University laboratories and science museums want to show what a stretchable sensing rubber can do. A hand is the clearest way: people see a finger curl and watch the reading follow. They need a five-fingered tendon hand on a display stand, worked by the operator's own fingers and thumb. It should sense the bend of every curling joint, pressure at every fingertip and warmth along the digits. It should look like a machine's arm and lift off its stand to be carried in use.

We are a components maker with our own lines and toolroom, so tooling is welcome if each set then stays cheap. The laboratory supplies the rubber. It bears 50% stretch, and its patches measure 0.3 to 4.6 gigaohm, often beside mains equipment. Users must be able to renew one sensor, or one tendon, without taking the arm apart. The thumb must meet the pads of the index and middle fingers.

| Target or limit | Value |
|---|---|
| Yearly volume | 20,000 |
| Wrist to middle fingertip | 170 to 210 mm |
| Height on the stand | at most 600 mm |
| Base on the bench | at most 240 × 190 mm |
| Mass with stand | at most 550 g |
| Object held | 100 g |
| Moment at each digit's first curling joint, with 10 N in its tendon | at least 65 N mm |
| Hard pull by one of the operator's fingers, no damage | 50 N |
| Wrist turn | at least 40° each way |
| Slope on which it stands | 10° |
| Operator's fingers, thumb | up to 18 mm, 21 mm across |
| All readings renewed | within 2 s |
| Supply and outlet | 5 V, four-pole M8 (IEC 61076-2-104) |
| Works cost | at most €60 |

## Design

Two things pull against each other here. The hand must survive students who yank it, and it must carry a rubber that may not stretch by more than half. I take three load cases: 10 N in a tendon for normal use, 50 N in it for a yank, and 1 N at a fingertip, which is also the weight of the 100 g object.

## Pulling without tipping the arm

I start with the operator. The arm and stand should weigh about 440 g, or 4.3 N. On a base 164 mm deep that resists tipping with 4.3 × 82 = 353 N mm. A trigger pulled sideways with 10 N, 73 mm above the bench, would give 730 N mm and knock it over. So the pulls run straight down the forearm. Five slides with finger rings move toward a bar at the bottom of a spade grip. On the stand the pull presses the arm down; in the hand, the squeeze closes between rings and bar. The rings are 20 mm inside at a pitch of 24.6 mm. The thumb's is 24 mm and lies lower and to the side.

Bare tendons would pull the hand down onto its wrist with the whole grip, and rub at every corner on the way to the splayed fingers. I run each 0.8 mm braided UHMWPE tendon in a 3 mm PTFE sleeve instead. The sleeve's ends sit in the slide box and in the digit's root, so its thrust cancels the pull there. Five sleeves and one cable pass the wrist's 16 mm bore.

The forearm is a hollow column with two outer struts and a diagonal band. A mock piston is there for the looks. The grip drops into the stand between cheeks with crush ribs, and lifts out.

## A joint that leaves its back free

The strain sensor needs the back of every joint. Pinned hinges would need 14 pins, and springs to open them, around it. I choose a flexing TPU strip, which is hinge and spring in one. The common strip's neck gives 90 MPa × 1.58 mm⁴ / 6.5 mm = 22 N mm a radian, and the knuckle's, of the same TPU, 90 MPa × 2.65 mm⁴ / 9 mm = 27. They are moulded bent back by 24° (0.42 rad), so they press a straight finger on its back stops with 9 and 11 N mm. A finger of about 8 g held level needs some 4 N mm at the knuckle.

A strip is weak in twist, so under each one a tongue on one link enters a fork on the next, with 0.1 mm a side. The price is that a straight finger, whose tongues have barely entered, is soft sideways, and a softer knuckle strip would make it somewhat softer still.

The tendon runs over rungs whose levers fall from about 9 mm at the knuckle to 5 and 2.7 mm. Equal levers would curl the tip first and make a claw. At the knuckle, 10 N gives 10 × 8.75 − 11 = 76 N mm when straight. Fully bent, the lever, averaged along the strip, has grown to about 11.8 mm and the strip takes 26.5 × 1.99 = 53, the stretched sensor about 5. That leaves 118 − 53 − 5 = 60 before friction, short of the 65 asked for. In a softer TPU of 60 MPa the knuckle's strip would take 36 and leave about 77, but the model doesn't have it yet. Closing to 90°, 70° and 25° draws in about 17 + 7 + 1 = 25 mm of tendon. The track allows 32 mm, and the rest goes into stretch and a tighter grip.

For the 100 g object, the middle hinge decides. Half bent it has about 35 N mm, 45 mm from the pad, or 0.8 N. Four fingers against the palm, with friction of 0.5 on both sides, hold 4 × 0.8 × 0.5 × 2 = 3.2 N.

In a yank, the first hinge must not pry at strip and sensor. Stop faces on the root's keels lie as far out as the tendon, so they take the pull directly: 50 N on 5.7 mm² is about 9 MPa in acetal.

## Joints set by hand

The operator has no sixth finger to drive the thumb's swing. That joint, the thumb's swivel and the wrist are therefore set by hand and kept by friction. Squeezed nitrile bushes hold the swing, an O-ring the swivel and a foam ring the wrist. A newton on the thumb's pad, some 75 mm from the swing axis, asks for 75 N mm; I expect about 300. The object held 60 mm off the wrist's axis asks for 60 N mm; I expect about 500. Both need a test. The swing covers 130°, and its axis lies 8 mm toward the palm so that the thumb comes round in front of the index and middle fingers.

## Gigaohms in a moving finger

At 2.5 V a patch passes between 0.5 and 8 nA. Leads soldered to soft rubber would break and make renewal a workshop job. So each of the 28 sensors is a separate unit, buttoned through the shell on two rubber studs whose heads press on gold pads beneath. Fourteen patches sense bend. Fourteen bands go round the digits, five over the grip pads for pressure and nine for warmth.

A right angle at the common joint lengthens a bend patch, which is led over the back stops, by about 4.1 mm over 9.5 mm between its studs, or 43%. The thin parts beside its raised middle see more.

The pads sit on 19 small boards joined by six-way polyimide ribbons. Each ribbon lies in its strip's groove, on the layer that keeps its length. At a right angle that is a radius of 4.1 mm, so the 18 µm copper strains by 0.009 / 4.1 = 0.22%. All active parts are on one board in the palm. A board in the forearm would send these tiny currents through the moving wrist. An integrator gathers each current for one mains period, so that hum cancels: 28 × 20 ms = 0.56 s, and about 1 s with settling. A four-core cable goes down to the M8 socket.

## Twenty thousand a year, at €60

The volume pays for injection moulds. Housings are ABS with walls of about 2 mm and a degree or so of draft, coloured in the mass. They are split so that most open in a straight pull. The struts' screw holes in collar and rear frame point sideways, so they are drilled in a jig. Links, keys and slides are acetal, because they slide or snap. Grip pads and sensors are silicone.

The cost aim decides the digits' sizes. Fifteen different segments would suit the eye; I use three segment lengths, three tip lengths and one special thumb shell. Index and ring fingers are identical. Screws, O-ring, connectors and tendon stops are bought.

## Building and mending it

Slides, tendons and sleeves are laid in the open box, the springs are set between their spigots, and the lid is screwed on. Column, cone, band and collar follow. Each digit is built tongue into fork, then gets its strips, its tested harness, its shells and its keys. The back of the hand carries all five digits, so the palm shell comes off alone. Closed, it keeps the fingers' roots on their pegs and completes the wrist's bearing. Tendons are drawn taut and crimped once the palm shell is on; struts and sensors come last. A tendon is renewed through an 8 mm window in the lid and from under the grip pad, once the fingertip's band is unbuttoned.

## What holds and what doesn't

- Volume: served by moulding.
- Hand length: met, 189 mm for 170 to 210. Height: met, 525 mm of 600. Base: met, 204 × 164 mm of 240 × 190.
- Mass: 440 g estimated, 350 for the arm and 90 for the stand; to be weighed.
- Object of 100 g: 3.2 N of hold against 1 N; to be tested.
- Joint moment: 76 N mm at a straight knuckle but 60 at full bend, before friction, against 65: missed there. The knuckle strips must change to the softer TPU before release. Whether friction then leaves every digit its 65, and whether the fingers open fully with the softer knuckle strips, is to be tested.
- Hard pull of 50 N: to be tested.
- Wrist: met, 45° each way against 40°.
- Slope: I expect about 20° before it falls; to be tested.
- Operator's fingers: met, rings of 20 and 24 mm for 18 and 21.
- Readings: about 1 s expected; to be tested.
- Supply and outlet: met, 5 V through a four-pole M8 socket to IEC 61076-2-104.
- Rubber's stretch: 43% on average, but roughly 60% in the thin parts beside the patch's raised middle: missed there. The bend patch's studs must stand further apart, so that its thinnest part stays below 50%; the distance has to be worked out and tested, and takes room from the bands. The model below doesn't have these longer patches yet, and I won't release it without them.
- Sensing at every curling joint and tip, and warmth on nine of the ten other segments: provided; to be tested. The thumb's first segment has no band.
- Single sensors and tendons renewed from outside: access is provided; threading a tendon is to be tested.
- Thumb to index and middle pads: swings of about 112° and 130° by layout; to be tested.
- Cost: not costed; pieces, assembly and the tools' share must be added up against the €60 before release. Shared sizes, passive finger boards and hand-set joints serve it.

Some weak spots remain. The thumb doesn't reach the ring and little fingers' pads, since a longer one would spoil the proportions. More than about 20 N on the thumb against its stop may yield its ears, and a similar force at the hand's edge against the wrist's stop may yield the band or a strut. That stays open: the buyer must say what force to expect there, and ears, band and struts must be sized for it. The slide box opens only with struts and column off. The thin sensors are insulated but unscreened. How much hum the integrator bears before it overloads must be worked out, and tried beside mains equipment; if that is too little, the sensors need a grounded screen.

design.py (build123d, millimetres) builds the pieces and their assembly, and ends with product, the parts list, where each made piece names the folder of its shop programs. Its other words: bodies: what moves as one, the first standing still; joins: how the copies of a body hold; joints: a tree, each at 0 in the pose drawn; holds_by: the pair that keeps a setting, or hand, or load; stops: copies that meet at the end of a range; couples: gears, screws, belts and cables; springs: their two ends; cables: drawn only; order: each copy with the way it comes from, and how far; show: about six seconds of the product at work; yearly: how many are made in a year; spec: the ratings, loads, sizes and flows of such a product; drives: what moves each axis; tools: tool points with their payload. Part 1 of 4:

FILE: design.py
"""A five-fingered, hand-operated tendon hand on its stand, with rubber sensors on the digits."""

import functools
import math
from bisect import bisect
from itertools import accumulate

from build123d import *

# Hand and forearm are measured from the middle of the wrist: z toward the fingers, x toward the little finger, y toward the palm.
WRIST_Z = 336  # above the floor
WALL, DRAFT = 2, 1
PLAY, LEAD_IN, PEG_HOLE = 0.2, 0.4, 3  # across a slip fit; chamfers; the holes for locating pegs
PEG = PEG_HOLE - PLAY
SCREWS = {2.2: (1.75, 4.4, 2.4, 4.2, 1.8), 2.9: (2.3, 5.6, 3.1, 5.5, 2.4)}  # thread-forming screws: pilot, boss, clearance hole, head across and high
SHORT_SCREW, LONG_SCREW, THREAD_L = 6.5, 9.5, 4.5  # the 2.2 screws, and their least length of thread in plastic

# Digits. In a digit's own frame z runs to the tip, x across, and y from the back toward the palm.
SKIN = 1.3  # wall of the segment shells
SEGMENT_FORM, TIP_FORM, KNUCKLE_FORM = (3.8, 7.3, 0.9, 2), (3.2, 5.1, 0.5, 2), (3.8, 7.9, 1.6, 3.4)  # half widths of flat back and shoulders, the shoulders' drop and radius
FLARE, BLANK_DEPTH = 12, 17  # the sides lean out, and are cut to their outline from this depth
GAP, KNUCKLE_GAP = 4.5, 7  # between shells, and at the knuckles
SEGMENTS = {"long": (25, 13, 6), "medium": (22.5, 13, 4), "short": (19, 11.7, 4)}  # length, depth, radius
SLANT = 45  # of their ends
TIPS = {"long": 28, "medium": 25, "short": 21}
TIP_DEPTH, TIP_END_DEPTH, TIP_WINDOW_AT = 13, 5.5, 10
WINDOW_L, WINDOW_H, KEY_BEVEL = 5.6, 2.5, 1.6
KEYS = {"segment": (5.1, 9.6), "tip": (4.3, 8.4)}  # the gold keys in the windows: depth of their tops, half their length
KEY_GRIP, KEY_BARB, KEY_SPRING, KEY_SLOT = 0.04, 0.4, 1, (11, 1)  # a slot frees a spring bar, whose barb snaps into the link's channel
# Each hinge is a flexing strip of TPU, 50 Shore D (90 MPa), with 27 N mm a radian at a knuckle and 22 at the other hinges. It is moulded bent backward,
# by more than the set that it takes, so it presses its digit straight against the shells' spurs with 11 and 9 N mm
STRIP_W, STRIP_T, STRIP_NECK, STRIP_GRIP, STRIP_FREE = 7, 2, {GAP: 1.6, KNUCKLE_GAP: 1.9}, 0.1, 24  # the neck between two shells
LINK_SET, TAB_END, BARB_END = 1, 4.4, 6.4  # from a shell's end: where its link begins, and where a strip's tab and its barbs end
NEUTRAL = {GAP: 2.25, KNUCKLE_GAP: 2.45}  # depth of the layer that keeps its length: the floor of the ribbon's groove
FOLD_R = {gap: (gap + 2 * LINK_SET) * 2 / math.pi for gap in NEUTRAL}  # that layer's radius in a right angle
FOLD_Y = {gap: NEUTRAL[gap] + FOLD_R[gap] for gap in NEUTRAL}  # depth of that arc's centre
PIVOTS = {gap: FOLD_Y[gap] - gap / 2 - LINK_SET for gap in NEUTRAL}  # depth of the line that a hinge then has turned about
HEEL = 4.4  # where a shell's end begins to slant
SPUR_W, SPUR_DROP, SPUR_R = 5.8, 0.25, 0.5  # under each strain sensor the spurs of two shells meet when the hinge is straight: its back stop
LINK_W, KEEL_W, EYE_W = 9.6, 7, 3.8  # a link's plate, its two keels, and the channel between them
GUIDE_SKIRT, GUIDE_RELIEF, GUIDE_WALL, GUIDE_LEAD, GUIDE_SLIT = 1.1, 2.3, 1.8, 0.5, 1.2  # under each strip a tongue runs into a fork as the hinge bends, and takes its twist
FOLD_STOP_H = 2  # of the stop faces on a root's keels, which end the bend of a digit's first hinge
CHEEK_Y, SEAT_Y, CEILING_Y, PLATE_Y, KEEL_Y = 1.9, SKIN + STRIP_T, 3.6, 4.2, 9.2
TENDON_D, TENDON_SLIT, SLEEVE_D, SLEEVE_GRIP = 0.8, 1, 3, 0.1  # braided UHMWPE line, which only pulls, in a PTFE sleeve 1 x 3
# The tendon runs over rungs. Their levers fall from 9 at the knuckle to 5 and 2.7, as the distances to the fingertip do, so a finger presses with its pad and doesn't claw
RUNG, RUNG_R, RUNGS = 1.6, 0.6, {"deep": (11.2, 7.2), "low": (8, 5.4), "middle": (6.3, 3.7), "high": (4.9, 2.3), "thumb": (11.2, 8.8), "saddle": (8.8, 13.6)}  # depth of the tendon, distance from the shell's end
LINKS = {"Long link": ("long", "deep", "low"), "Short link": ("short", "deep", "low"), "Medium link": ("medium", "middle", "high"), "Long middle link": ("long", "middle", "high")}  # shell, near rung, far rung
STOP_D, STOP_L, ANCHOR_Y, ANCHOR_WALL, ANCHOR_LOW, ANCHOR_END = 3, 4, 8.4, (6, 7.5), 10.4, 14.1  # the tendon's stop lies behind a wall in the tip link
GRIP_PAD_W, GRIP_PAD_PROUD, GRIP_PAD_STUD, GRIP_STUD_D, GRIP_STUD_HEAD = 8, 1.2, 4.3, 2.4, 3.2  # a rubber pad under each fingertip, buttoned in so far from the end
NOSE_W, NOSE_H, NOSE_T, NOSE_NECK = 9.5, 4.2, 1.4, 5
ROOT_PEGS, ROOT_TAIL, ROOT_SOCKET, ROOT_PRESS = (18.5, 26.5), 29.5, (21.5, 23.5), 0.08  # back from the knuckle: pegs, end, and the floor of the sleeve's socket
DIGITS = {  # base shell, middle shell, tip
    "thumb": ("medium", "short", "short"),
    "index": ("long", "medium", "medium"),
    "middle": ("long", "long", "long"),
    "ring": ("long", "medium", "medium"),
    "little": ("short", "medium", "short"),
}
SPINES = {"thumb": ("Thumb root", "Short link"), "index": ("Long link", "Medium link"), "middle": ("Long link", "Long middle link"), "ring": ("Long link", "Medium link"), "little": ("Short link", "Medium link")}
KNUCKLES = {"index": (-27.5, -17, 97, -3), "middle": (-4.3, -19, 98.5, 1.3), "ring": (19.7, -18, 93.3, 9.5), "little": (40.4, -15.5, 82.3, 18.5)}  # x, y of the back, z, splay
CURLS = {"thumb": (80, 85), **dict.fromkeys(KNUCKLES, (90, 70, 25))}  # each hinge with the digit closed; the rest of the pull stretches tendon and sleeve, and tightens the grip
FINGER_BEND, THUMB_BEND, TRAVELS = 90, 80, {digit: 24 if digit == "thumb" else 32 for digit in DIGITS}

# Sensors
FILM_T = 0.5
PAD_W, PAD_L, PAD_AT, STEM_W, STEM_L = 7, 3, 2.5, 1.6, 2.2  # the T of an electrode; its bar lies PAD_AT inside a shell's end
STRAIN_W, STRAIN_L = 5.5, {GAP: 3.2, KNUCKLE_GAP: 5.4}  # a strain patch, and the length of its raised middle; its foot runs on under both electrodes
TOUCH_L, TIP_TOUCH_AT, TIP_TOUCH_FROM = {"long": 14, "medium": 12, "short": 9}, 13.5, 5  # a smoky film round each segment: its length; on a fingertip, the middle of its waist and its near edge
TOUCH_WAIST, TOUCH_TAPER, TOUCH_SEAM = 4, (8, 11), 1  # it narrows between these depths, so that over half of its resistance lies where it grips; its ends part on the back
STUD_W, STUD_L, STUD_LIP, STUD_BARB, STUD_SQUEEZE, STUD_X = 1.8, 4, 0.7, 0.3, 0.2, 1.9  # each sensor has two rubber studs, buttoned through the shell onto gold pads
COAT_UM = 100  # of clear, insulating silicone, sprayed and cured over every sensor, but for its studs
# Under the shells of each digit lies a harness of four small boards, three in the thumb, joined by flat ribbons
CARD_T, CARD_W, CARD_MIDDLE_W, ROOT_CARD_END, TIP_CARD_END = 0.8, 4.6, 6.4, 9, 16.2
CARD_Y, TAIL_SLOT_L = SKIN + CARD_T, 2
RIBBON_W, RIBBON_T, RIBBON_PITCH, RIBBON_WAYS, RIBBON_Y, LAND_L = 3.5, 0.1, 0.5, 6, 4.6, 1.6  # etched polyimide jumpers, with 18 microns of rolled copper; their depth in a root

# Hand. Rows: z, x of the two edges, depth of the palm side, fullness
PALM_ROWS = [(-1, -29.5, 28.7, 25.5, 2), (6, -32.8, 30.4, 24.5, 2), (13, -34.2, 32.6, 22, 2), (29, -35.6, 39.5, 14.5, 2.4), (42, -36.7, 45.3, 11, 3), (52, -37.6, 47.7, 8.7, 3.3), (63, -38.3, 49.8, 7.3, 3.6), (80, -38.5, 55, 6.3, 4)]
BACK_AT_WRIST, HEEL_ROUND = 25.5, [(0.1, 2.6), (1.5, 0.8), (4.5, -0.8)]  # the blend at the wrist's edge: z, and how far it lies within
RIBS = [  # the four fanned ribs: x at the wrist; then, at the last row, x and height of one foot, the crown and the other foot
    (-17, (-36.3, 11.5), (-27, 18.9), (-17.5, 14.4)),
    (-3.2, (-14, 14.4), (-4.7, 21), (4.7, 14.5)),
    (8, (8.1, 14.5), (17.5, 20), (27, 12.3)),
    (18, (30.4, 12.3), (40, 17.6), (51.5, 6.5)),
]
RIB_POINT = 2  # their width at the wrist
KNUCKLE_ARCH = [(-42, 60, 0), (-37.5, 75.3, 2.5), (-4, 77.5, 70), (18, 73.7, 50), (46.5, 58.8, 6), (52, 35, 0)]  # where the hand's body ends: x, z, radius
KNUCKLE_DEPTH, KNUCKLE_WEBS, KNUCKLE_WEB_T = 12, (-12, -12, -11.6), 1.5  # undersides of the webs between the blocks
KNUCKLE_WEB_END = 1.2  # of the last web, back from the little finger's knuckle
RIB_ENDS, RIB_BLEND = {"index": 21, "middle": 21.4, "ring": 20.3, "little": 18.2}, 1.6  # where each rib slopes down onto its block, back from the knuckle, and by how much
KNUCKLE_SLOTS = [(-15.3, 86, 4.5, 0), (7.4, 82.5, 9, 6)]  # x, z, length, lean
SLOT_W = 2.6
PALM_SCREWS, PALM_SEAT_Y = [(-14.5, 12), (20, 12), (-15.5, 67), (5.5, 67)], 3
FLOOR_Z, FLOOR_T, FLOOR_DRAFT = 0.4, 2.5, 0.7  # the hand's floor, which the collar's lugs hold
SPIGOT_R, WRIST_BORE, WRIST_LUG_R, WRIST_LUG_T, WRIST_LUG_SPAN, WRIST_ROLL = 10, 16, 12.7, 2.4, 80, 45
WRIST_LUG_Z = FLOOR_Z + FLOOR_T + 0.1
FOAM_IN, FOAM_OUT, FOAM_T, FOAM_SEAT = 14.5, 22, 3, 1.5  # squeezed by a third

# Thumb base. Its frame has z along the swing axis; rows: distance from the axis, z of the two edges, depth of the back, depth of the palm side, fullness.
SWING_AT, SWING_LEAN, SWING_POSE, SWING = (-39.3, 8, 12), 5, 20, 130  # the axis lies toward the palm, so that the thumb swings in front of the index and middle fingers
WEDGE_ROWS = [(-4.4, 0.5, 35.5, 0.9, 0.8, 3.5), (-3.7, -2, 37, 2.6, 2.4, 3.5), (-2.3, -3.7, 37.5, 4, 3.8, 3.5), (0, -4.5, 37.8, 5.4, 4.6, 3.5), (3, -3.6, 38.4, 7.4, 5.4, 3.3),
              (5.5, -1, 39.4, 8.7, 6.2, 3.1), (10.5, 7.5, 42.2, 9.8, 8, 3), (20, 19, 44, 9, 8, 3), (31, 28.5, 46, 7.5, 7, 3)]
WEDGE_ROOM_ROWS = [(-1.5, -1.5, 35.5, 2.7, 2.4, 3.2), (2, -1.5, 36.3, 4.9, 3.4, 3.2), (5.5, 2, 37.6, 7, 4.6, 3.1), (10.5, 10.5, 40.3, 8.2, 6.4, 3), (20, 21.3, 42.3, 7.4, 6.4, 3), (31, 30.6, 44.3, 5.9, 5.4, 3)]
WEDGE_WALL, WEDGE_END, WEDGE_SKEW = 1.6, 3.3, 5  # its end face lies this far behind the thumb's origin
THUMB_AT, THUMB_SPLAY, THUMB_RIM = (-20.8, -6.5, 33), -52, (1.2, 1.6, 0.7)  # the thumb's base shell is longer by so much, and ends in a rim: length, height
SWIVEL, SWIVEL_Y, SWIVEL_R, SWIVEL_END = 90, -THUMB_AT[1], 4.5, -15  # the thumb's root turns in the wedge, so that its pad can face the fingers
SWIVEL_COLLAR, SWIVEL_LUG = (5.8, -4, -1.5), (6.2, -8.8, -6.3)  # radius, from, to
SWIVEL_RING, SWIVEL_RING_Z, SWIVEL_GROOVE = 1.5, -12.7, (1.2, 2.1)  # an O-ring 9 x 1.5, squeezed by a fifth, keeps its setting
EARS, EAR_T, EAR_D, EAR_SLOPE, SWING_PEG, SWING_PEG_L = (9.2, 24.6), 4, 6.4, 30, 4.2, 8.8  # the hinge on the back of the hand
EAR_FOOT, EAR_R, GUSSET_T, GUSSET_END = (4.8, 8.5), 2, 2.4, 13.5  # from the axis: where each ear stands on the rim, and where its rib ends
HAUNCH, HAUNCH_W, HAUNCH_AT = 3, 2.6, 6.9  # on the side of its peg, each ear spreads along the rim
PORT_KNEE, PORT_TOP, PORT_LEAN = -1.5, 3, 25  # the end of the palm shell's notch leans between these heights over the axis, by this angle
PORT_R = 0.8  # on the edge of the notch that the thumb's sleeve slides over
BUSH_D, BUSH_BORE, BUSH_L, BUSH_AT, BUSH_SEAT = 6.5, 4, 4, 4.7, (6.2, 6.8)  # a rubber bush is tight on each peg, so far from the ear; it is squeezed by a fifth and fills 74% of its seat
WEDGE_SCREWS, WEDGE_SEAT_Y, SLEEVE_WINDOW = [(-8, 11.5), (-7.5, 33.5)], 2.2, (8, 5.2)

# Readout board and tendon comb
BOARD_AT, BOARD_W, BOARD_H, BOARD_T, BOARD_CORNER = (1.5, -2, 38), 48, 36, 1.6, 7
COMB_Z, COMB_Y, COMB_T, COMB_W, COMB_TOOTH, COMB_TENDON_Y = 35, -8, 1.5, 7, 2.4, -4.5
COMB_GAPS = {"index": -15, "middle": -3, "ring": 8.5, "little": 20.5}
BOARD_SCREWS = [(-9, COMB_Z), (14.5, COMB_Z)]
SOCKET_L, SOCKET_H, PLUG_OUT, PIN_PITCH, OUTPUT_WAYS = 4.25, 2.9, 2, 1, 4  # JST SH
ZIF_W, ZIF_L, ZIF_H, ZIF_SLOT_Z, ZIF_DEPTH, TAIL_T = 6.1, 5.6, 2, 0.9, 3.5, 0.3  # Hirose FH12, for the stiffened end of a ribbon
SOCKETS = {"thumb": (-23.2, 0.5, -90), "index": (-16.5, 17.2, 0), "middle": (-2.5, 17.2, 0), "ring": (11.5, 17.2, 0), "little": (23.2, 3.5, 90), "output": (0, -17.2, 180)}  # mouths, from the board's middle along x and z; turn

# Forearm
COLLAR_R, COLLAR_H, COLLAR_DECK, COLLAR_DRAFT = 25.6, 18.5, 3.4, 0.7
CONE_TOP, CONE_FOOT_Z, CONE_FOOT_R, CONE_BELLY, CONE_STEP_Z = -14, -44.3, 16, (20.6, -31), -28
CONE_LINE, CONE_LINE_R, CONE_LINE_H, CONE_STEP = [(11.7, -18.6), (10.1, -27), (6.3, -35.5), (4.3, -43)], 1.2, 0.75, 0.45  # one of the two raised lines: x, z
CONE_RELIEF_TOP = -19.4
CONE_SCREW_R, CONE_BOSS_TOP, CONE_KEY_W = 19.6, CONE_TOP + 1.2, 2
NECK_R, NECK_FLANGE_R, NECK_FLANGE_Z, NECK_END = 9.8, 11.6, -49.6, -52.4  # the cone's spigot in the column
COLUMN_HEAD_R, COLUMN_FLANGE_R, COLUMN_FLANGE_Z, COLUMN_RIDGE = 12.3, 15.5, -51, 1.7
COLUMN_STEP_Z, COLUMN_R, COLUMN_WAIST, COLUMN_RING_Z = -62, 10.5, (9.7, -105), -119
FOOT_R, FOOT_Z, COLUMN_END = 17.5, -133, -142
COLUMN_SLOT = (5, -66, -103)  # width, from, to
COLUMN_EARS, COLUMN_EAR_D, COLUMN_EAR_H, COLUMN_SEAT_Y = [(15, COLUMN_FLANGE_Z), (19.8, -136.5)], 6.6, 6.5, 1.8  # the lower pair
COLUMN_KNOB, BRACKET_T, BRACKET_R = (-14.7, -67.5, 2.2), 3.5, 4.5
TUBE_D, TUBE_WALL, TUBE_TOP, TUBE_END = 15, 1.5, -64.5, -107.5
LANES = {"thumb": (-4.2, 0.5), "index": (-3.05, -2.5), "middle": (0, -3), "ring": (3.05, -2.5), "little": (4.2, 0.5)}  # x, y of each sleeve in the forearm
PISTON_AT, PISTON_LEAN, PISTON_R, PISTON_BARREL, PISTON_L, PISTON_END_R = (17.8, -11, -68.5), -2, 6.2, 21, 39, 2.8
PISTON_BOSSES = (3.5, 21)  # below its rim
CAP_FLANGE_R, CAP_FLANGE_H, CAP_R, CAP_TIP_R, CAP_H = 5.7, 3.3, 4.5, 2, 13.5
STRUT_TURN, STRUT_T, STRUT_RIM_W, STRUT_RIM_H = 67, 1.8, 2, 0.5  # each strut's middle, round from the back
STRUT_FORM = [(30, 2), (30, -16), (31.3, -43), (37.6, -80), (46.2, -121), (55.5, -165), (62, -210), (64.5, -246)]  # outer radius, z
STRUT_EDGE = [(17.3, -2.8, 7), (17.1, -22, 60), (14.3, -60, 200), (13.4, -125, 200), (16, -238, 9)]  # half width, z, radius
STRUT_RIVET, RIVET_D, RIVET_H = (8.3, -84), 3.2, 0.8  # a pair of mock rivets: y, z
STRUT_RIB, STRUT_RIB_W, STRUT_RIB_H = (-43, -222), 5.4, 4
STRUT_SCREWS, STRUT_FOOT, DRILLED_PILOT = [(11.7, -8.6), (9, -230)], 6.8, 1.7  # y and z of each pair of screws
BAND_CONE = (8, (29.5, -52), (43.5, -196))  # the band lies on a cone about this y, through these radii and heights
BAND_EDGE = [(-21.3, -55, 1), (-19.5, -69, 50), (-8, -92.5, 150), (7, -121, 150), (25, -153, 80), (37, -184, 5), (20, -191, 5), (-8, -143, 150), (-25.8, -99, 30), (-24.5, -56, 1)]  # x, z, radius
BAND_EDGE_R = 0.7
BAND_INNER_R = 0.5  # on the edges of its inner face
BAND_T, BAND_POSTS = 2.2, [(-17.5, -89), (28.5, -178)]
BRACE_CONE = (-45, (60, -66), (60, -118))
BRACE_EDGE = [(-18, -72, 3), (20, -72.5, 5), (24, -100.3, 1.5), (34, -99.5, 2), (35, -107.7, 2), (16, -108, 1), (13.5, -86, 3), (-9, -87, 10), (-26, -102, 15), (-34.5, -114, 1.5), (-35, -91.5, 3), (-24, -90.5, 2)]
BRACE_T, BRACE_POST, BRACE_POST_TOP = 3.5, [(0, -79.5)], 12.6

# Slide box, rear frame and stand
BOX_HALF = 8  # depth of each half
SLIDES = {"thumb": -47.2, "index": -26.6, "middle": -2, "ring": 22.6, "little": 47.2}
SLIDE_TOP, SLIDE_T, SLIDE_HEAD_W, SLIDE_HEAD_H, SLIDE_STEM_W, SLIDE_PLAY = -192, 3.6, 13.2, 10.5, 11.2, 0.15
SLIDE_FLANGE = 2  # along both edges of the stem; they stiffen it, and run under the lid
SLIDE_GATE_X = 4.2  # the track's end wall is relieved here, for the stub of the slide's gate
SLIDE_TAB_T, SLIDE_ROOF, STOP_WALL, STOP_PINCH, KNOT_L, STOP_WINDOW = 2.5, 4.8, 1.8, 0.08, 2, 8  # the tendon's stop lies behind a wall in the slide's head, and is reached through a window in the lid
RINGS, RING_WALL, RING_OVAL, RING_W = {"finger": (20, 0, 0), "thumb": (24, -7.3, 9)}, 1.6, 1, 7  # bore; how far it lies aside, and nearer the bar
SPRING_WIRE, SPRING_D, SPRING_COILS, SPRING_FREE, SPRING_FITTED = 0.45, 7.5, 12, 47, 42  # it only takes the slide home: 0.5 N at rest, 3.6 N at full pull
SPRING_POST_W, SPRING_POST_T, SPRING_SPIGOTS = 4, 2.5, (5, 2.5)  # it lies between a spigot on the slide and one on a post of the box
BOX_NECK_W, BOX_NECK_TOP, BOX_EAR_W, BOX_W, GRIP_W, GRIP_POST, GRIP_BAR = 18, -135.5, 24, 112.5, 160, 10.5, 18
SPRING_SEAT = SLIDE_TOP - SLIDE_HEAD_H - SPRING_FITTED
BOX_FLOOR = SPRING_SEAT - SPRING_POST_T
BOX_FAN, SHOULDER_Z, GRIP_END = (-153, -174), -240, -332
BOX_SCREWS = [(-14.3, -203), (34.9, -203), (-36.9, -241), (34.9, -241), (-64.5, -323), (64.5, -323), (-12.5, -183), (10.5, -183)]
BOX_BOSS_TOP, BOX_SEAT_Y = 3.5, 5.3
BOX_TENDON_Y, TRACK_TOP, TRACK_T, SLEEVE_SEAT_L, FAN_BENDS, FAN_R = -3, -2.8, 1.5, 4.5, (-150, -179.5), 11
OUTLET_Z, OUTLET_D, OUTLET_L, CABLE_D = -172, 8, 13, 2.5  # M8 sensor socket, IEC 61076-2-104
FRAME_R, FRAME_Z, FRAME_H, FRAME_LEAN, FRAME_DECK_FROM = 60.5, SHOULDER_Z + 0.5, 20, 3, 34  # it hangs from the struts, clear of the shoulders
STAND_HALF, STAND_RIM_H, STAND_TOP, STAND_H = (102, 82), 6, (90, 24), 22
STAND_CHEEK_W, STAND_CHEEK_H, STAND_RIB_W, STAND_GRIP = 14, 46, 1.6, 0.04  # at each end of the socket, cheeks with crush ribs grip a post of the grip


def tan(degrees):
    return math.tan(math.radians(degrees))


def outline(corners):
    """A flat face through corners (u, v, radius)."""
    with BuildSketch() as face:
        Polygon(*[c[:2] for c in corners], align=None)
        for u, v, radius in corners:
            if radius:
                fillet(face.vertices().sort_by_distance((u, v, 0))[0], radius)
    return face.sketch if face.face().normal_at().Z > 0 else Sketch([-face.face()])


def both_sides(corners):
    return [*corners, *[(-c[0], *c[1:]) for c in reversed(corners)]]


def level(y):
    """The plane at this y, with x and z as its axes; an extrusion from it runs toward the back."""
    return Plane.XZ.offset(-y)


def prism(sketch, y0, y1, taper=0.0):
    """A sketch in x and z, drawn out from y0 to y1, narrowing by the taper."""
    with BuildPart() as body:
        with BuildSketch(level(y0)):
            add(sketch)
        extrude(amount=y0 - y1, taper=taper)
    return body.part


def posts(places, d, y0, y1, taper=0.0):
    """Round posts, d across at y0."""
    with BuildSketch() as ends:
        with Locations(*places):
            Circle(d / 2)
    return prism(ends.sketch, y0, y1, taper)


def pegs(places, y0, y1, d):
    """Locating pegs, from their roots to their chamfered ends."""
    neck = y1 - math.copysign(LEAD_IN, y1 - y0)
    with BuildPart() as row:
        add(posts(places, d, y0, neck))
        add(posts(places, d, neck, y1, 30))
    return row.part


def slab(x0, x1, z0, z1, y0, y1, taper=0.0):
    with BuildSketch() as end:
        with Locations(((x0 + x1) / 2, (z0 + z1) / 2)):
            Rectangle(abs(x1 - x0), abs(z1 - z0))
    return prism(end.sketch, y0, y1, taper)


def turned(corners):
    """A body of revolution about z through corners (radius, z, corner radius)."""
    with BuildPart() as body:
        with BuildSketch(Plane.XZ):
            add(outline([(*c, 0)[:3] for c in corners]))
        revolve(axis=Axis.Z)
    return body.part


def screw_bosses(places, size, top, root):
    """Cored bosses for thread-forming screws that come from the palm side."""
    pilot, boss = SCREWS[size][:2]
    with BuildPart() as bosses:
        add(posts(places, boss, top, root, -0.7))
        add(posts(places, pilot, top, root - 1, 0.6), mode=Mode.SUBTRACT)
    return bosses.part


def long_post(start, end, d, y0, y1, taper):
    """A post drawn out sideways, from one place to another."""
    with BuildSketch() as foot:
        SlotCenterPoint([(a + b) / 2 for a, b in zip(start, end)], end, d)
    return prism(foot.sketch, y0, y1, taper)


def screw_sleeves(places, size, foot, root):
    """The sleeves in the other half, in which the screws' heads lie."""
    return posts(places, SCREWS[size][3] + 2.8, foot, root, -0.7)


def counterbores(places, size, seat):
    return posts(places, SCREWS[size][3] + 0.4, seat, seat + 30, -0.7)


def screw_ways(places, size, boss_top, seat):
    """Through a sleeve: a recess that locates the boss, the clearance hole and the counterbore."""
    with BuildPart() as ways:
        add(posts(places, SCREWS[size][1] + 0.2, boss_top, boss_top - 1.5, -3))
        add(posts(places, SCREWS[size][2], boss_top, seat))
        add(counterbores(places, size, seat))
    return ways.part


def spaced(points, steps):
    """A run of points, taken at even steps."""
    run = [0, *accumulate((b - a).length for a, b in zip(points, points[1:]))]
    spots = [(bisect(run, s := run[-1] * k / steps) - 1, s) for k in range(1, steps)]
    return [points[0], *(points[i] + (points[i + 1] - points[i]) * ((s - run[i]) / (run[i + 1] - run[i])) for i, s in spots), points[-1]]


def curve(points):
    return Edge.make_spline(points, parameters=list(range(len(points))))


def arch(fullness, steps):
    """Half of a full ellipse, from (1, 0) over (0, 1) to (-1, 0)."""
    half = [(p.X, p.Y) for p in spaced([Vector(u, v) for u, v in quarter(fullness)], steps)]
    return half + [(-u, v) for u, v in half[-2::-1]]


def quarter(fullness, count=120):
    """A quarter of a full ellipse, from (1, 0) to (0, 1)."""
    turns = [k * math.pi / 2 / count for k in range(count + 1)]
    return [(math.cos(t) ** (2 / fullness) if k < count else 0, math.sin(t) ** (2 / fullness)) for k, t in enumerate(turns)]


def even(rows, count):
    """Rows at even steps, on curves that pass through the given ones and never overshoot them."""
    steps = [math.hypot(b[0] - a[0], max(abs(v - u) for u, v in zip(a[1:4], b[1:4]))) for a, b in zip(rows, rows[1:])]
    rates = [[(v - u) / h for u, v in zip(a, b)] for a, b, h in zip(rows, rows[1:], steps)]
    slopes = [rates[0], *([2 * p * q / (p + q) if p * q > 0 else 0 for p, q in zip(a, b)] for a, b in zip(rates, rates[1:])), rates[-1]]
    out = []
    for i in range(count):
        s, k = i * sum(steps) / (count - 1), 0
        while k < len(steps) - 1 and s > steps[k]:
            s, k = s - steps[k], k + 1
        t, h = s / steps[k], steps[k]
        out.append([(1 + 2 * t) * (1 - t) ** 2 * a + t * (1 - t) ** 2 * h * p + t * t * (3 - 2 * t) * b + t * t * (t - 1) * h * q for a, b, p, q in zip(rows[k], rows[k + 1], slopes[k], slopes[k + 1])])
    return out


def half_body(rows, at, base=0.0):
    """A smooth half body along a plane's x through rows (x, y0, y1, height, fullness); it stands on z = base and leans in from there for draft."""
    sections = []
    for x, y0, y1, high, fullness in rows:
        middle, half, lean = (y0 + y1) / 2, (y1 - y0) / 2, tan(3) * abs(high)
        points = [Vector(x, middle + u * (half - lean * v), base + (high - base) * v) for u, v in arch(fullness, 8)]
        sections.append(at * Wire([curve(points), Edge.make_line(points[-1], points[0])]))
    return Solid.make_loft(sections)


# ---------------------------------------------------------------- digits
def hinges(digit):
    """Along a digit, the origins of its three segments; each shell starts half a gap past its origin."""
    base, middle, _ = DIGITS[digit]
    return [0, SEGMENTS[base][0] + GAP, SEGMENTS[base][0] + SEGMENTS[middle][0] + 2 * GAP]


def across(sketch, width):
    """A sketch in y and z, drawn out to both sides."""
    with BuildPart() as body:
        with BuildSketch(Plane.YZ):
            add(sketch)
        extrude(amount=width / 2, both=True)
    return body.part


def shell_section(form, inset=0.0, depth=BLANK_DEPTH):
    """A flat back, two facets, round shoulders and flared sides."""
    crown, shoulder, drop, radius = form
    with BuildSketch() as section:
        Polygon(*both_sides([(crown, 0), (shoulder, drop), (shoulder + (depth - drop) * tan(FLARE), depth)]), align=None)
        if inset:
            offset(amount=-inset, kind=Kind.INTERSECTION)
        fillet(section.vertices().group_by(Axis.Y)[1], radius - inset)
    return section.sketch


def segment_body(length, inset=0.0):
    """The outside of a segment shell or, with an inset, its channel; both run past its ends."""
    with BuildPart() as body:
        extrude(Pos(0, 0, -2 - inset) * shell_section(SEGMENT_FORM, inset), length + 4 + 2 * inset, dir=(0, 0, 1))
    return body.part


def tip_body(length, inset=0.0):
    """The same for a fingertip, which tapers and is closed."""
    with BuildPart() as body:
        loft([Pos(0, 0, -2) * shell_section(SEGMENT_FORM, inset), Pos(0, 0, length + 1) * shell_section(TIP_FORM, inset)], ruled=True)
        split(bisect_by=Plane((0, 0, length - 0.3 - inset), z_dir=(0, -tan(3), 1)), keep=Keep.BOTTOM)
        if not inset:
            fillet(body.faces().sort_by(Axis.Z)[-1].edges().sort_by(Axis.Y)[:-1], 1.2)
    return body.part


def key_way(kind, at):
    """The way of a gold key: through the two windows in a shell's sides, and through its link."""
    top, tight = KEYS[kind][0], KEY_GRIP / 2
    return slab(-30, 30, at - WINDOW_L / 2 + tight, at + WINDOW_L / 2 - tight, top + tight, top + WINDOW_H - tight)


def back_holes(places, d):
    return posts([(0, z) for z in places], d, -1, PLATE_Y + 0.2)


def stud_places(electrodes=(), touch=None):
    """On a shell's back, where the sensors' studs go: one across it for each electrode, and two along it for a touch patch."""
    return [*(Pos(0, 0, z) for z in electrodes), *(Pos(way * STUD_X, 0, touch) * Rot(0, 90, 0) for way in (-1, 1) if touch is not None)]


def stud_outline(grow):
    with BuildSketch() as plan:
        SlotOverall(STUD_L + 2 * grow, STUD_W + 2 * grow)
    return plan.sketch


def stud_holes(places):
    """Each is widened from within, for the stud's head."""
    with BuildPart() as hole:
        add(prism(stud_outline(0), -1, STUD_LIP))
        add(prism(stud_outline(STUD_BARB + PLAY), STUD_LIP, SKIN + 0.3))
    return [where * hole.part for where in places]


# A spur is (z of its shell's end, z of its tip).
def spur(at, tip):
    root = at + math.copysign(0.5, at - tip)
    return across(outline([(0, root, 0), (0, at, 0), (SPUR_DROP, tip, SPUR_R), (SKIN, tip, 0), (SKIN, root, 0)]), SPUR_W)


def shell_spurs(length):
    return [(0, -GAP / 2), (length, length + GAP / 2)]


def shell_side(size):
    """The far half of a segment shell's outline from the side: the slanted ends let neighbours fold together."""
    length, depth, radius = SEGMENTS[size]
    lean = HEEL * tan(DRAFT)
    return [(depth, length - lean - (depth - HEEL) * tan(SLANT), radius), (HEEL, length - lean, 3), (-1, length + tan(DRAFT), 0)]


def make_segment_shell(size):
    length, far = SEGMENTS[size][0], shell_side(size)
    with BuildPart() as shell:
        add(segment_body(length))
        add(segment_body(length, SKIN), mode=Mode.SUBTRACT)
        add(across(outline([*[(y, length - z, radius) for y, z, radius in far[::-1]], *far]), 30), mode=Mode.INTERSECT)
        add([spur(*ends) for ends in shell_spurs(length)])
        add(key_way("segment", length / 2), mode=Mode.SUBTRACT)
        add(stud_holes(stud_places([PAD_AT, length - PAD_AT], length / 2)), mode=Mode.SUBTRACT)
    return shell.part


def thumb_shell_body(length):
    """The outside of the thumb's base shell, with its rim; it runs past both ends."""
    more, rim, proud = THUMB_RIM
    with BuildPart() as body:
        add(Pos(0, 0, -more) * segment_body(length + more))
        loft([Pos(0, 0, z - more) * shell_section(SEGMENT_FORM, inset) for z, inset in ((-2, -proud), (rim - proud, -proud), (rim + proud, 0.1))], ruled=True)
    return body.part


def make_thumb_shell():
    """The thumb's base shell ends square, in a rim; the collar of its root shows behind it."""
    size, start = DIGITS["thumb"][0], -THUMB_RIM[0]
    length, depth, radius = SEGMENTS[size]
    with BuildPart() as shell:
        add(thumb_shell_body(length))
        add(Pos(0, 0, start) * segment_body(length - start, SKIN), mode=Mode.SUBTRACT)
        add(across(outline([(-1, start, 0), (depth - 3, start + depth * tan(DRAFT), 2), (depth, length / 3, 2 * radius), *shell_side(size)]), 30), mode=Mode.INTERSECT)
        add(spur(*shell_spurs(length)[1]))
        add(key_way("segment", length / 2), mode=Mode.SUBTRACT)
        add(stud_holes(stud_places([length - PAD_AT])), mode=Mode.SUBTRACT)
    return shell.part


def nose_notch(length):
    return slab(-NOSE_NECK / 2 - 0.15, NOSE_NECK / 2 + 0.15, length - 3, length + 2, SKIN, BLANK_DEPTH, -2)


def tip_side(size):
    """A fingertip shell's outline from the side."""
    length, lean = TIPS[size], HEEL * tan(DRAFT)
    return [(-1, -tan(DRAFT), 0), (HEEL, lean, 3), (TIP_DEPTH, lean + TIP_DEPTH - HEEL, 3), (TIP_DEPTH - 2.5, length - 5, 10), (TIP_END_DEPTH, length + 1, 0), (-1, length + 1, 0)]


def make_tip_shell(size):
    length = TIPS[size]
    with BuildPart() as shell:
        add(tip_body(length))
        add(tip_body(length, SKIN), mode=Mode.SUBTRACT)
        add(across(outline(tip_side(size)), 30), mode=Mode.INTERSECT)
        add(spur(*shell_spurs(length)[0]))
        add(key_way("tip", TIP_WINDOW_AT), mode=Mode.SUBTRACT)
        add(nose_notch(length), mode=Mode.SUBTRACT)
        add(stud_holes(stud_places([PAD_AT], TIP_TOUCH_AT)), mode=Mode.SUBTRACT)
    return shell.part


def make_key(kind):
    """It pins a shell to its link; its bevelled ends are the gold marks on the digits' sides. It goes in from +x, and is pushed on through to take it out."""
    top, half = KEYS[kind]
    with BuildPart() as key:
        with BuildSketch():
            Polygon(*both_sides([(half - 1.3, top), (half, top + KEY_BEVEL), (half - 0.2, top + WINDOW_H)]), align=None)
        extrude(amount=WINDOW_L / 2, both=True)
        with BuildSketch(level(top)):  # the barb faces the digit's root
            ledge, side = (EYE_W - PLAY) / 2, -WINDOW_L / 2
            Polygon((-ledge, side), (0, side - KEY_BARB), (ledge, side - KEY_BARB), (ledge, side), align=None)
        extrude(amount=-WINDOW_H)
        with BuildSketch(level(top)):
            with Locations((0, KEY_SPRING + (KEY_SLOT[1] - WINDOW_L) / 2)):
                SlotOverall(*KEY_SLOT)
        extrude(amount=-WINDOW_H, mode=Mode.SUBTRACT)
    return key.part


def strip_section(gap, thick):
    """Across a strip, with the ribbon's groove in its back."""
    half, groove = STRIP_W / 2, (RIBBON_W + PLAY) / 2
    return outline(both_sides([(groove, NEUTRAL[gap], 0), (groove, SKIN, 0), (half, SKIN, 0), (half, SKIN + thick, 0)]))


def strip_tab(gap):
    """From z = 0, a strip's end: its barbs, and the recess in which the end of a board lies."""
    end, half = BARB_END + STRIP_GRIP - LINK_SET, (CARD_W + PLAY) / 2
    with BuildPart() as tab:
        extrude(strip_section(gap, STRIP_T), end, dir=(0, 0, 1))
        add([slab(way * half, way * LINK_W / 2, TAB_END - LINK_SET, end, CHEEK_Y, SEAT_Y) for way in (-1, 1)])
        add(slab(-half, half, 0.1, end, CARD_Y, 0), mode=Mode.SUBTRACT)
    return tab.part


def strip_bend(gap):
    """A strip as moulded: the middle of its neck, the axis that it is bent about, and where its two tabs begin."""
    turn = math.radians(STRIP_FREE / 2)
    radius = (gap / 2 + LINK_SET) / turn
    sag = (radius * (1 - math.cos(turn)) + (BARB_END - LINK_SET) * math.sin(turn)) * 0.4
    centre = NEUTRAL[gap] - radius
    tab = Pos(0, sag + centre, 0) * Rot(STRIP_FREE / 2, 0, 0) * Pos(0, -centre, 0)
    return Pos(0, sag, 0), Axis((0, sag + centre, 0), (1, 0, 0)), [tab, Rot(0, 180, 0) * tab]


def make_hinge_strip(gap):
    """A flexing hinge. Each tab is pressed between a link's cheeks, with its barbs behind them, and the shell shuts it in.
    It is drawn free, bent into the shells and links that it presses on; fitted, it lies straight"""
    _, axis, tabs = strip_bend(gap)
    with BuildPart() as strip:
        revolve(tabs[1] * strip_section(gap, STRIP_NECK[gap]), axis, STRIP_FREE)
        add([where * strip_tab(gap) for where in tabs])
    return strip.part


# An end of a link is (z of its shell's end, the way into the link, its rung).
def tab_seat(end):
    """The room of a strip's tab and barbs. It runs on into the window of a rung that lies just behind it."""
    at, way, kind = end
    half = (STRIP_W - STRIP_GRIP) / 2
    run_on = [slab(-CARD_W / 2, CARD_W / 2, at, rung_place(end)[1], SEAT_Y, 0)] if kind == "deep" else []
    return [slab(-half, half, at, at + way * BARB_END, SEAT_Y, 0), slab(-LINK_W, LINK_W, at + way * TAB_END, at + way * BARB_END, SEAT_Y, 0), *run_on]


def rung_place(end):
    """The depth of a rung's top, and z of its two sides."""
    at, way, kind = end
    y, near = RUNGS[kind]
    return y + TENDON_D / 2, at + way * near, at + way * (near + RUNG)


def rung(end):
    top, near, far = rung_place(end)
    return across(outline([(top, near, RUNG_R), (top + RUNG, near, RUNG_R), (top + RUNG, far, RUNG_R), (top, far, RUNG_R)]), EYE_W + 1.4)


def keel_end(end):
    """The keels' outline from an end to its rung: slanted, so that neighbours fold together."""
    at, way, _ = end
    top, near, far = rung_place(end)
    low, corner = top + RUNG + 0.1, near + way * 0.35
    return [(PLATE_Y - 0.5, at + way * LINK_SET, 0), (low - abs(corner - at) + LINK_SET, at + way * LINK_SET, 0), (low, corner, 0), (low, far + way * 0.4, 0)]


def root_keel_end(end, gap, bend):
    """The same for a root, with a stop that the next link's slant meets at full bend. It lies as far out as the tendon, so a hard pull doesn't pry at the strip, and it clears the touch patch."""
    plate, slant, (low, _, _), tail = keel_end(end)
    folded = Pos(0, PIVOTS[gap], end[0] + gap / 2) * Rot(-bend, 0, 0) * Pos(0, -PIVOTS[gap], gap / 2)
    a, b = (spot(folded, 0, y, z) for y, z, _ in keel_end((0, 1, "deep"))[1:3])
    face = [(y, a.Z + (y - a.Y) * (b.Z - a.Z) / (b.Y - a.Y), 0) for y in (low - FOLD_STOP_H, low)]
    front = face[0][1] + PLAY / 2
    return [plate, slant, (slant[0] + slant[1] - front, front, 0), *face, tail]


def guide_wall(end):
    """At a near end, z of the two faces of the wall that carries the tongue; it takes in a rung that lies close."""
    at, _, kind = end
    return at + GUIDE_RELIEF, at + GUIDE_RELIEF + GUIDE_WALL if kind == "deep" else rung_place(end)[2] + 0.4


def rung_windows(end, width=EYE_W):
    """From the back, the channel is open over the rung and, at a far end, between the prongs of the fork."""
    at, way, kind = end
    top, near, far = rung_place(end)
    half = GUIDE_SLIT / 2 if way > 0 and kind != "deep" else width / 2
    over = (near - way * 0.4, far + way * 0.4, top + RUNG / 2)
    mouth = [(at, at + way * GUIDE_RELIEF, PLATE_Y + 0.4)] if way < 0 else []
    return [slab(-half, half, z0, z1, floor, -1, -DRAFT) for z0, z1, floor in ([(at, *over[1:])] if kind == "high" else [*mouth, over])]


def link_channel(z0, z1):
    return slab(-EYE_W / 2, EYE_W / 2, z0, z1, PLATE_Y, 16, -0.6)


def guide(end, gap):
    """A near end's tongue or a far end's fork, with a lead-in. The strip folds over its round back."""
    at, way, _ = end
    radius, depth = FOLD_Y[gap] - SKIN - STRIP_NECK[gap] - PLAY / 2, FOLD_Y[gap] + GUIDE_SKIRT
    start, root = at + way * LINK_SET, at + way * (GUIDE_RELIEF + 1)
    tip, lead = start - way * (radius + 0.1), start - way * (radius - GUIDE_LEAD)
    with BuildSketch() as side:
        with Locations((FOLD_Y[gap], start)):
            Circle(radius)
        with Locations(((SEAT_Y + depth) / 2, (start + root) / 2)):
            Rectangle(depth - SEAT_Y, abs(root - start))
    half, bevel = (EYE_W - PLAY) / 2, GUIDE_LEAD + 0.1
    tongue = [both_sides([(half, root, 0), (half, lead, 0), (half - bevel, tip, 0)])]
    fork = [[(hand * x, z, 0) for x, z in ((KEEL_W / 2, root), (EYE_W / 2, root), (EYE_W / 2, lead), (EYE_W / 2 + bevel, tip), (KEEL_W / 2, tip))] for hand in (-1, 1)]
    with BuildPart() as prongs:
        add([prism(outline(plan), SEAT_Y, depth) for plan in (tongue if way > 0 else fork)])
        add(across(side.sketch, LINK_W), mode=Mode.INTERSECT)
    return prongs.part


def tongue_root(end, gap):
    """The wall across the channel behind a tongue."""
    return slab(-EYE_W / 2 - 0.3, EYE_W / 2 + 0.3, *guide_wall(end), SEAT_Y, min(FOLD_Y[gap] + GUIDE_SKIRT, rung_place(end)[0] + RUNG))


def tongue_cuts(end):
    """The room of the fork's prongs beside a tongue, and the tendon's slit through it."""
    at, _, kind = end
    half, tendon = (EYE_W - PLAY) / 2, RUNGS[kind][0]
    room = [slab(hand * half, hand * LINK_W, at, at + GUIDE_RELIEF, 0, 16) for hand in (-1, 1)]
    return [*room, slab(-GUIDE_SLIT / 2, GUIDE_SLIT / 2, at - KNUCKLE_GAP, guide_wall(end)[1], 0 if kind == "high" else tendon - TENDON_D, 16)]


def card_pocket(z0, z1):
    """In a link's back, the seat of its board."""
    half = (CARD_MIDDLE_W + PLAY) / 2
    return slab(-half, half, z0, z1, CARD_Y, 0)


def link_body(z0, z1, keel, ends, gaps):
    """A plate with seats for the hinges' tabs and a board, on two keels with this outline; the tendon runs in the channel between them."""
    with BuildPart() as channel:
        add(link_channel(z0 - 1, z1 + 1))
        add([window for end in ends if end[1] < 0 or end[2] == "deep" for window in rung_windows(end, LINK_W)], mode=Mode.SUBTRACT)
    with BuildPart() as link:
        add(slab(-KEEL_W / 2, KEEL_W / 2, z0 - 1, z1 + 1, PLATE_Y, 16, 0.6))
        add(across(outline(keel), LINK_W), mode=Mode.INTERSECT)
        add(slab(-LINK_W / 2, LINK_W / 2, z0, z1, CHEEK_Y, PLATE_Y))
        add([channel.part, card_pocket(z0, z1)], mode=Mode.SUBTRACT)
        add([guide(end, gap) for end, gap in zip(ends, gaps)])
        for end in ends:
            if end[1] > 0:
                add(tongue_root(end, gaps[0]))
                add(tongue_cuts(end), mode=Mode.SUBTRACT)
            add(tab_seat(end), mode=Mode.SUBTRACT)
            add(rung_windows(end), mode=Mode.SUBTRACT)
            add(rung(end))
    return link.part


def link_ends(name):
    size, near, far = LINKS[name]
    return [(0, 1, near), (SEGMENTS[size][0], -1, far)]


def link_gaps(name):
    """The gaps that a link's two guides reach into. The short link serves the thumb too, so its tongue is a short one."""
    return [KNUCKLE_GAP if name == "Long link" else GAP, GAP]


def make_segment_link(name):
    """A length of a digit's spine"""
    near, far = link_ends(name)
    length = far[0]
    belly = [] if near[2] == "deep" else [(KEEL_Y, (length + way * (WINDOW_L + 2)) / 2, 0) for way in (-1, 1)]  # round the key
    with BuildPart() as link:
        add(link_body(LINK_SET, length - LINK_SET, [*keel_end(near), *belly, *keel_end(far)[::-1]], [near, far], link_gaps(name)))
        if belly:  # here the tendon passes over the key
            add(slab(-EYE_W / 2, EYE_W / 2, BARB_END + 0.9, length - BARB_END - 0.9, CEILING_Y, PLATE_Y + 0.1), mode=Mode.SUBTRACT)
        add(key_way("segment", length / 2), mode=Mode.SUBTRACT)
    return link.part


TIP_LINK_END = (0, 1, "high")


def anchor_window(width=EYE_W):
    """From the back, the channel is open down to the anchor's wall and into its slit."""
    top, (near, far) = ANCHOR_Y - STOP_D / 2 + 0.1, ANCHOR_WALL
    with BuildPart() as window:
        add(slab(-width / 2, width / 2, guide_wall(TIP_LINK_END)[1], far + 0.6, top, -1, -DRAFT))
        add(slab(-TENDON_SLIT / 2, TENDON_SLIT / 2, near - 0.5, far + 0.5, ANCHOR_Y + TENDON_D / 2, top))
    return window.part


def grip_pad_hole(size):
    """The pad's stud is buttoned through the link, and its head lies sunk under the shell."""
    at = [(0, TIPS[size] - GRIP_PAD_STUD)]
    return [posts(at, GRIP_STUD_D, SKIN, PLATE_Y), posts(at, GRIP_STUD_HEAD + PLAY, SKIN, PLATE_Y - 1)]

def make_tip_link(size):
    end, wide, slant = TIPS[size] + 0.2, ANCHOR_WALL[1] + 0.8, keel_end(TIP_LINK_END)[:3]
    keel = across(outline([*slant[:2], (ANCHOR_LOW, slant[2][1] + ANCHOR_LOW - slant[2][0], 0), (ANCHOR_LOW, ANCHOR_END - 0.1, 0), (slant[0][0], ANCHOR_END, 0)]), LINK_W)
    with BuildPart() as link:
        add(slab(-KEEL_W / 2, KEEL_W / 2, 0, ANCHOR_END + 1, PLATE_Y, 16, 0.6))
        add(keel, mode=Mode.INTERSECT)
        add(slab(-LINK_W / 2, LINK_W / 2, LINK_SET, wide, CHEEK_Y, PLATE_Y))
        add(slab(-KEEL_W / 2, KEEL_W / 2, wide, ANCHOR_END, CARD_Y, PLATE_Y))
        with BuildSketch(level(SKIN)):
            Polygon(*both_sides([(3, BARB_END), (3, end - 2.6), (NOSE_NECK / 2, end - 2.1), (NOSE_NECK / 2, end + 0.5)]), align=None)
        extrude(amount=SKIN - PLATE_Y)
        add(link_channel(-1, ANCHOR_END + 1) - anchor_window(LINK_W), mode=Mode.SUBTRACT)
        add(slab(-EYE_W / 2 - 0.5, EYE_W / 2 + 0.5, *ANCHOR_WALL, ANCHOR_Y - STOP_D / 2, 16) & keel)
        add([guide(TIP_LINK_END, GAP), tongue_root(TIP_LINK_END, GAP)])
        add(tongue_cuts(TIP_LINK_END), mode=Mode.SUBTRACT)
        add([*tab_seat(TIP_LINK_END), anchor_window(), card_pocket(0, TIP_CARD_END + PLAY / 2)], mode=Mode.SUBTRACT)
        add(rung_windows(TIP_LINK_END), mode=Mode.SUBTRACT)
        add(rung(TIP_LINK_END))
        add(key_way("tip", TIP_WINDOW_AT), mode=Mode.SUBTRACT)
        with BuildSketch(level(SKIN)):  # the gold nose at the fingertip
            with Locations((0, end + NOSE_T / 2)):
                RectangleRounded(NOSE_W, NOSE_T, 0.5)
        extrude(amount=-NOSE_H, taper=DRAFT)
        add(grip_pad_hole(size), mode=Mode.SUBTRACT)
    return link.part


def grip_pad_face(size):
    """A pad's outline from the side, from its end to its lip."""
    end, lip, proud = TIPS[size] - 1.9, ANCHOR_WALL[1] + 2, GRIP_PAD_PROUD
    return [(TIP_END_DEPTH + 2.5 + proud, end, 2), (TIP_DEPTH - 2.3 + proud, end - 3.1, 3), (TIP_DEPTH - 0.4 + proud, lip + 1.2, 1.5), (ANCHOR_LOW, lip, 0)]


def make_grip_pad(size):
    """Its lip lies on the keels and shuts in the tendon's stop, and its heel closes the stop's seat"""
    face, heel = grip_pad_face(size), ANCHOR_END + 0.1
    neck, head = GRIP_STUD_D / 2, GRIP_STUD_HEAD / 2
    with BuildPart() as pad:
        add(across(outline([(ANCHOR_LOW, heel, 0), (PLATE_Y, heel, 0), (PLATE_Y, face[0][1], 0), *face]), GRIP_PAD_W))
        add(Pos(0, PLATE_Y, TIPS[size] - GRIP_PAD_STUD) * Rot(90, 0, 0) * turned([(0, 0), (neck, 0), (neck, 1), (head, 1), (head, 1.4), (neck - 0.2, 2), (0, 2)]))
        add(slab(-STOP_D / 2, STOP_D / 2, ANCHOR_WALL[1] + STOP_L + 0.4, heel, ANCHOR_Y + 1, ANCHOR_LOW))  # the knot lies above it
    return pad.part


KNUCKLE_END = GAP / 2 - KNUCKLE_GAP  # where a knuckle block ends
ROOT_END, ROOT_TENDON_Y = (KNUCKLE_END, -1, "deep"), RUNGS["deep"][0]
ROOT_LOW, ROOT_SLOT_AT = ROOT_TENDON_Y + SLEEVE_D / 2 + 1.1, KNUCKLE_END - ROOT_CARD_END - PLAY / 2


def sleeve_socket(y, mouth, floor, out):
    """Along z: the socket that grips a sleeve and bears its whole end, and the tendon's hole beyond it."""
    r, hole = (SLEEVE_D - SLEEVE_GRIP) / 2, TENDON_SLIT / 2 + 0.1
    return Pos(0, y, 0) * turned([(0, mouth), (r + LEAD_IN, mouth), (r, mouth + LEAD_IN), (r, floor), (hole, floor), (hole, out), (0, out)])


def root_socket():
    return sleeve_socket(ROOT_TENDON_Y, -ROOT_TAIL, -ROOT_SOCKET[1], -ROOT_SOCKET[0])


def tail_slot(z):
    """Through a root's plate, from z toward the hand: here the last ribbon drops into the channel."""
    return slab(-EYE_W / 2, EYE_W / 2, z, z - TAIL_SLOT_L, PLATE_Y, 0, -DRAFT)


def make_finger_root():
    """It is pressed onto two pegs in the hand. The sleeve ends in its socket, so the tendon's thrust stays in this piece"""
    keel = [*root_keel_end(ROOT_END, KNUCKLE_GAP, FINGER_BEND), (ROOT_LOW, -ROOT_SOCKET[0], 0), (ROOT_LOW, -ROOT_TAIL, 0), (PLATE_Y - 0.5, -ROOT_TAIL, 0)]
    half = STRIP_W / 2 - STRIP_GRIP
    with BuildPart() as root:
        add(link_body(-ROOT_TAIL, KNUCKLE_END - LINK_SET, keel, [ROOT_END], [KNUCKLE_GAP]))
        add(slab(-half, half, -ROOT_TAIL, ROOT_SLOT_AT, SKIN, CARD_Y))
        add(slab(-EYE_W / 2 - 0.5, EYE_W / 2 + 0.5, -ROOT_TAIL, -ROOT_SOCKET[0], 2 * ROOT_TENDON_Y - ROOT_LOW, ROOT_LOW))
        add([root_socket(), tail_slot(ROOT_SLOT_AT)], mode=Mode.SUBTRACT)
        add(back_holes([-z for z in ROOT_PEGS], PEG_HOLE), mode=Mode.SUBTRACT)
    return root.part


THUMB_LINK_END, THUMB_SADDLE = ((GAP / 2 + SEGMENTS[DIGITS["thumb"][0]][0], -1, kind) for kind in ("thumb", "saddle"))  # the tendon passes under the saddle, which gives it its lever
THUMB_HUB_END, THUMB_TENDON_Y, THUMB_SLEEVE_END, THUMB_TAIL_AT = GAP / 2 + LINK_SET, RUNGS["low"][0], 1.5, 7.8


def swivel_bore():
    """The way of sleeve and ribbon through the thumb's root; near its end they part."""
    fork = THUMB_SLEEVE_END - 4
    with BuildPart() as bore:
        with BuildSketch(Plane.XY.offset(fork)):
            with Locations((0, SWIVEL_Y)):
                SlotOverall(2 * SWIVEL_R - 2.4, SLEEVE_D + 1.2, rotation=90)
        extrude(amount=SWIVEL_END - fork, taper=-0.6)
        with BuildSketch(Plane.XY.offset(fork)):
            with Locations((0, RIBBON_Y + 0.2)):
                RectangleRounded(RIBBON_W + PLAY, 1.2, 0.3)
        extrude(amount=THUMB_HUB_END - fork)
        add(sleeve_socket(THUMB_TENDON_Y, fork, THUMB_SLEEVE_END, THUMB_HUB_END))
    return bore.part


def make_thumb_root():
    """The thumb's first link, on a hollow journal. Its collar and its lug lie on the two sides of the thumb base's end wall, and the lug limits the turn"""
    end, (collar, c0, c1), (lug, l0, l1) = THUMB_LINK_END[0], SWIVEL_COLLAR, SWIVEL_LUG
    far = root_keel_end(THUMB_LINK_END, GAP, THUMB_BEND)
    with BuildPart() as root:
        add(link_body(THUMB_HUB_END, end - LINK_SET, [(far[0][0], THUMB_HUB_END, 0), (KEEL_Y, THUMB_HUB_END, 0), *far[::-1]], [THUMB_LINK_END, THUMB_SADDLE], [GAP]))
        add([slab(way * (EYE_W + PLAY) / 2, way * KEEL_W / 2, THUMB_HUB_END, end - ROOT_CARD_END - PLAY / 2, SKIN, CARD_Y) for way in (-1, 1)])  # the ribbon runs between these
        add(key_way("segment", (GAP / 2 + end) / 2), mode=Mode.SUBTRACT)
        add([tail_slot(THUMB_TAIL_AT), slab(-EYE_W / 2, EYE_W / 2, end - ROOT_CARD_END, end - BARB_END, NEUTRAL[GAP], 0)], mode=Mode.SUBTRACT)
        add(Pos(0, SWIVEL_Y, 0) * turned([(0, SWIVEL_END), (SWIVEL_R - LEAD_IN, SWIVEL_END), (SWIVEL_R, SWIVEL_END + LEAD_IN), (SWIVEL_R, c0), (collar, c0), (collar, c1), (SWIVEL_R, c1), (SWIVEL_R, THUMB_HUB_END), (0, THUMB_HUB_END)]))
        with Locations((0, SWIVEL_Y, l0)):
            Cylinder(lug, l1 - l0, arc_size=180 - SWIVEL, rotation=(0, 0, 180), align=None)
        add(swivel_bore(), mode=Mode.SUBTRACT)
    return root.part


def card_edge(kind):
    """The outline of a digit's board, across and along from its shell's end. Its narrow ends lie in the strips' tabs, and its middle between them."""
    narrow, wide, start, shoulder = CARD_W / 2, CARD_MIDDLE_W / 2, LINK_SET + PLAY / 2, BARB_END + PLAY / 2
    near = [(narrow, start, 0), (narrow, shoulder, 0.5), (wide, shoulder, 0)]
    far = [(x, SEGMENTS[kind][0] - z, radius) for x, z, radius in near[::-1]] if kind in SEGMENTS else [(wide, ROOT_CARD_END if kind == "root" else TIP_CARD_END, 0)]
    return both_sides(near + far)


def make_card(kind):
    """A digit's board: gold pads for the sensors' studs on its face, and lands for the ribbons beneath"""
    with BuildPart() as card:
        extrude(outline(card_edge(kind)), CARD_T, dir=(0, 0, 1))
    return card.part


def stud():
    """Its neck takes the sensor's pull in the shell's hole. Its head catches under the lip there, and is squeezed onto a gold pad."""
    with BuildPart() as button:
        add(prism(stud_outline(0), -FILM_T, STUD_LIP))
        add(prism(stud_outline(STUD_BARB), STUD_LIP, SKIN + STUD_SQUEEZE, 27))
    return button.part


def make_electrode():
    """A T of conducting rubber on its stud; the stem reaches over the neck."""
    with BuildPart() as pad:
        with BuildSketch(level(-FILM_T)):
            RectangleRounded(PAD_W, PAD_L, 0.4)
            Rectangle(STEM_W, PAD_L / 2 + STEM_L, align=(Align.CENTER, Align.MIN))
        extrude(amount=FILM_T)
        add(stud())
    return pad.part


def electrode_pair(gap):
    """Where a strain sensor's two electrodes lie, with their stems toward each other."""
    return [Pos(0, 0, -gap / 2 - PAD_AT), Pos(0, 0, gap / 2 + PAD_AT) * Rot(0, 180, 0)]


def strain_body(gap):
    with BuildPart() as body:
        with BuildSketch(level(0)):
            RectangleRounded(STRAIN_W, gap + 2 * PAD_AT + PAD_L, 0.5)
        extrude(amount=FILM_T)
        with BuildSketch(level(-FILM_T)):
            RectangleRounded(STRAIN_W, STRAIN_L[gap], 0.5)
        extrude(amount=FILM_T)
    return body.part


def make_strain_patch(gap):
    """Semiconducting rubber, cured onto two electrodes of its own."""
    with BuildPart() as patch:
        add(strain_body(gap))
        add([where * make_electrode() for where in electrode_pair(gap)], mode=Mode.SUBTRACT)
    return patch.part


def wrap_section(form, edge, crest, grow):
    """Round a shell and across its open side, from its edges over a crest as wide as a grip pad; so far proud."""
    crown, shoulder, drop, radius = form
    over = [(GRIP_PAD_W / 2, crest)] if crest > edge else []
    with BuildSketch() as section:
        Polygon(*both_sides([(crown, 0), (shoulder, drop), (shoulder + (edge - drop) * tan(FLARE), edge), *over]), align=None)
        if grow:
            offset(amount=grow, kind=Kind.INTERSECTION)
        corners = section.vertices().group_by(Axis.Y)
        fillet(corners[1], radius + grow)
        fillet(corners[2], 0.2 + grow)
    return section.sketch


def segment_wrap(size, grow=0.0):
    """What a segment's touch patch goes round; z = 0 is the segment's middle. A short link's keels stand proud of its shell."""
    crest = keel_end(ROOT_END)[-1][0] if size == "short" else 0
    with BuildPart() as body:
        extrude(wrap_section(SEGMENT_FORM, SEGMENTS[size][1], crest, grow), TOUCH_L[size] / 2 + 1, dir=(0, 0, 1), both=True)
    return body.part


def tip_wrap(size, grow=0.0):
    """The same for a fingertip and its grip pad; z = 0 is the middle of the waist."""
    def depth(a, b, z):
        return a[0] + (b[0] - a[0]) * (z - a[1]) / (b[1] - a[1])

    sections = []
    for z in (TIP_TOUCH_FROM - 1, TIP_TOUCH_AT + TOUCH_WAIST):
        form = [a + (b - a) * (z + 2) / (TIPS[size] + 3) for a, b in zip(SEGMENT_FORM, TIP_FORM)]
        sections.append(Pos(0, 0, z - TIP_TOUCH_AT) * wrap_section(form, depth(*tip_side(size)[2:4], z), depth(*grip_pad_face(size)[1:3], z), grow))
    with BuildPart() as body:
        loft(sections, ruled=True)
    return body.part
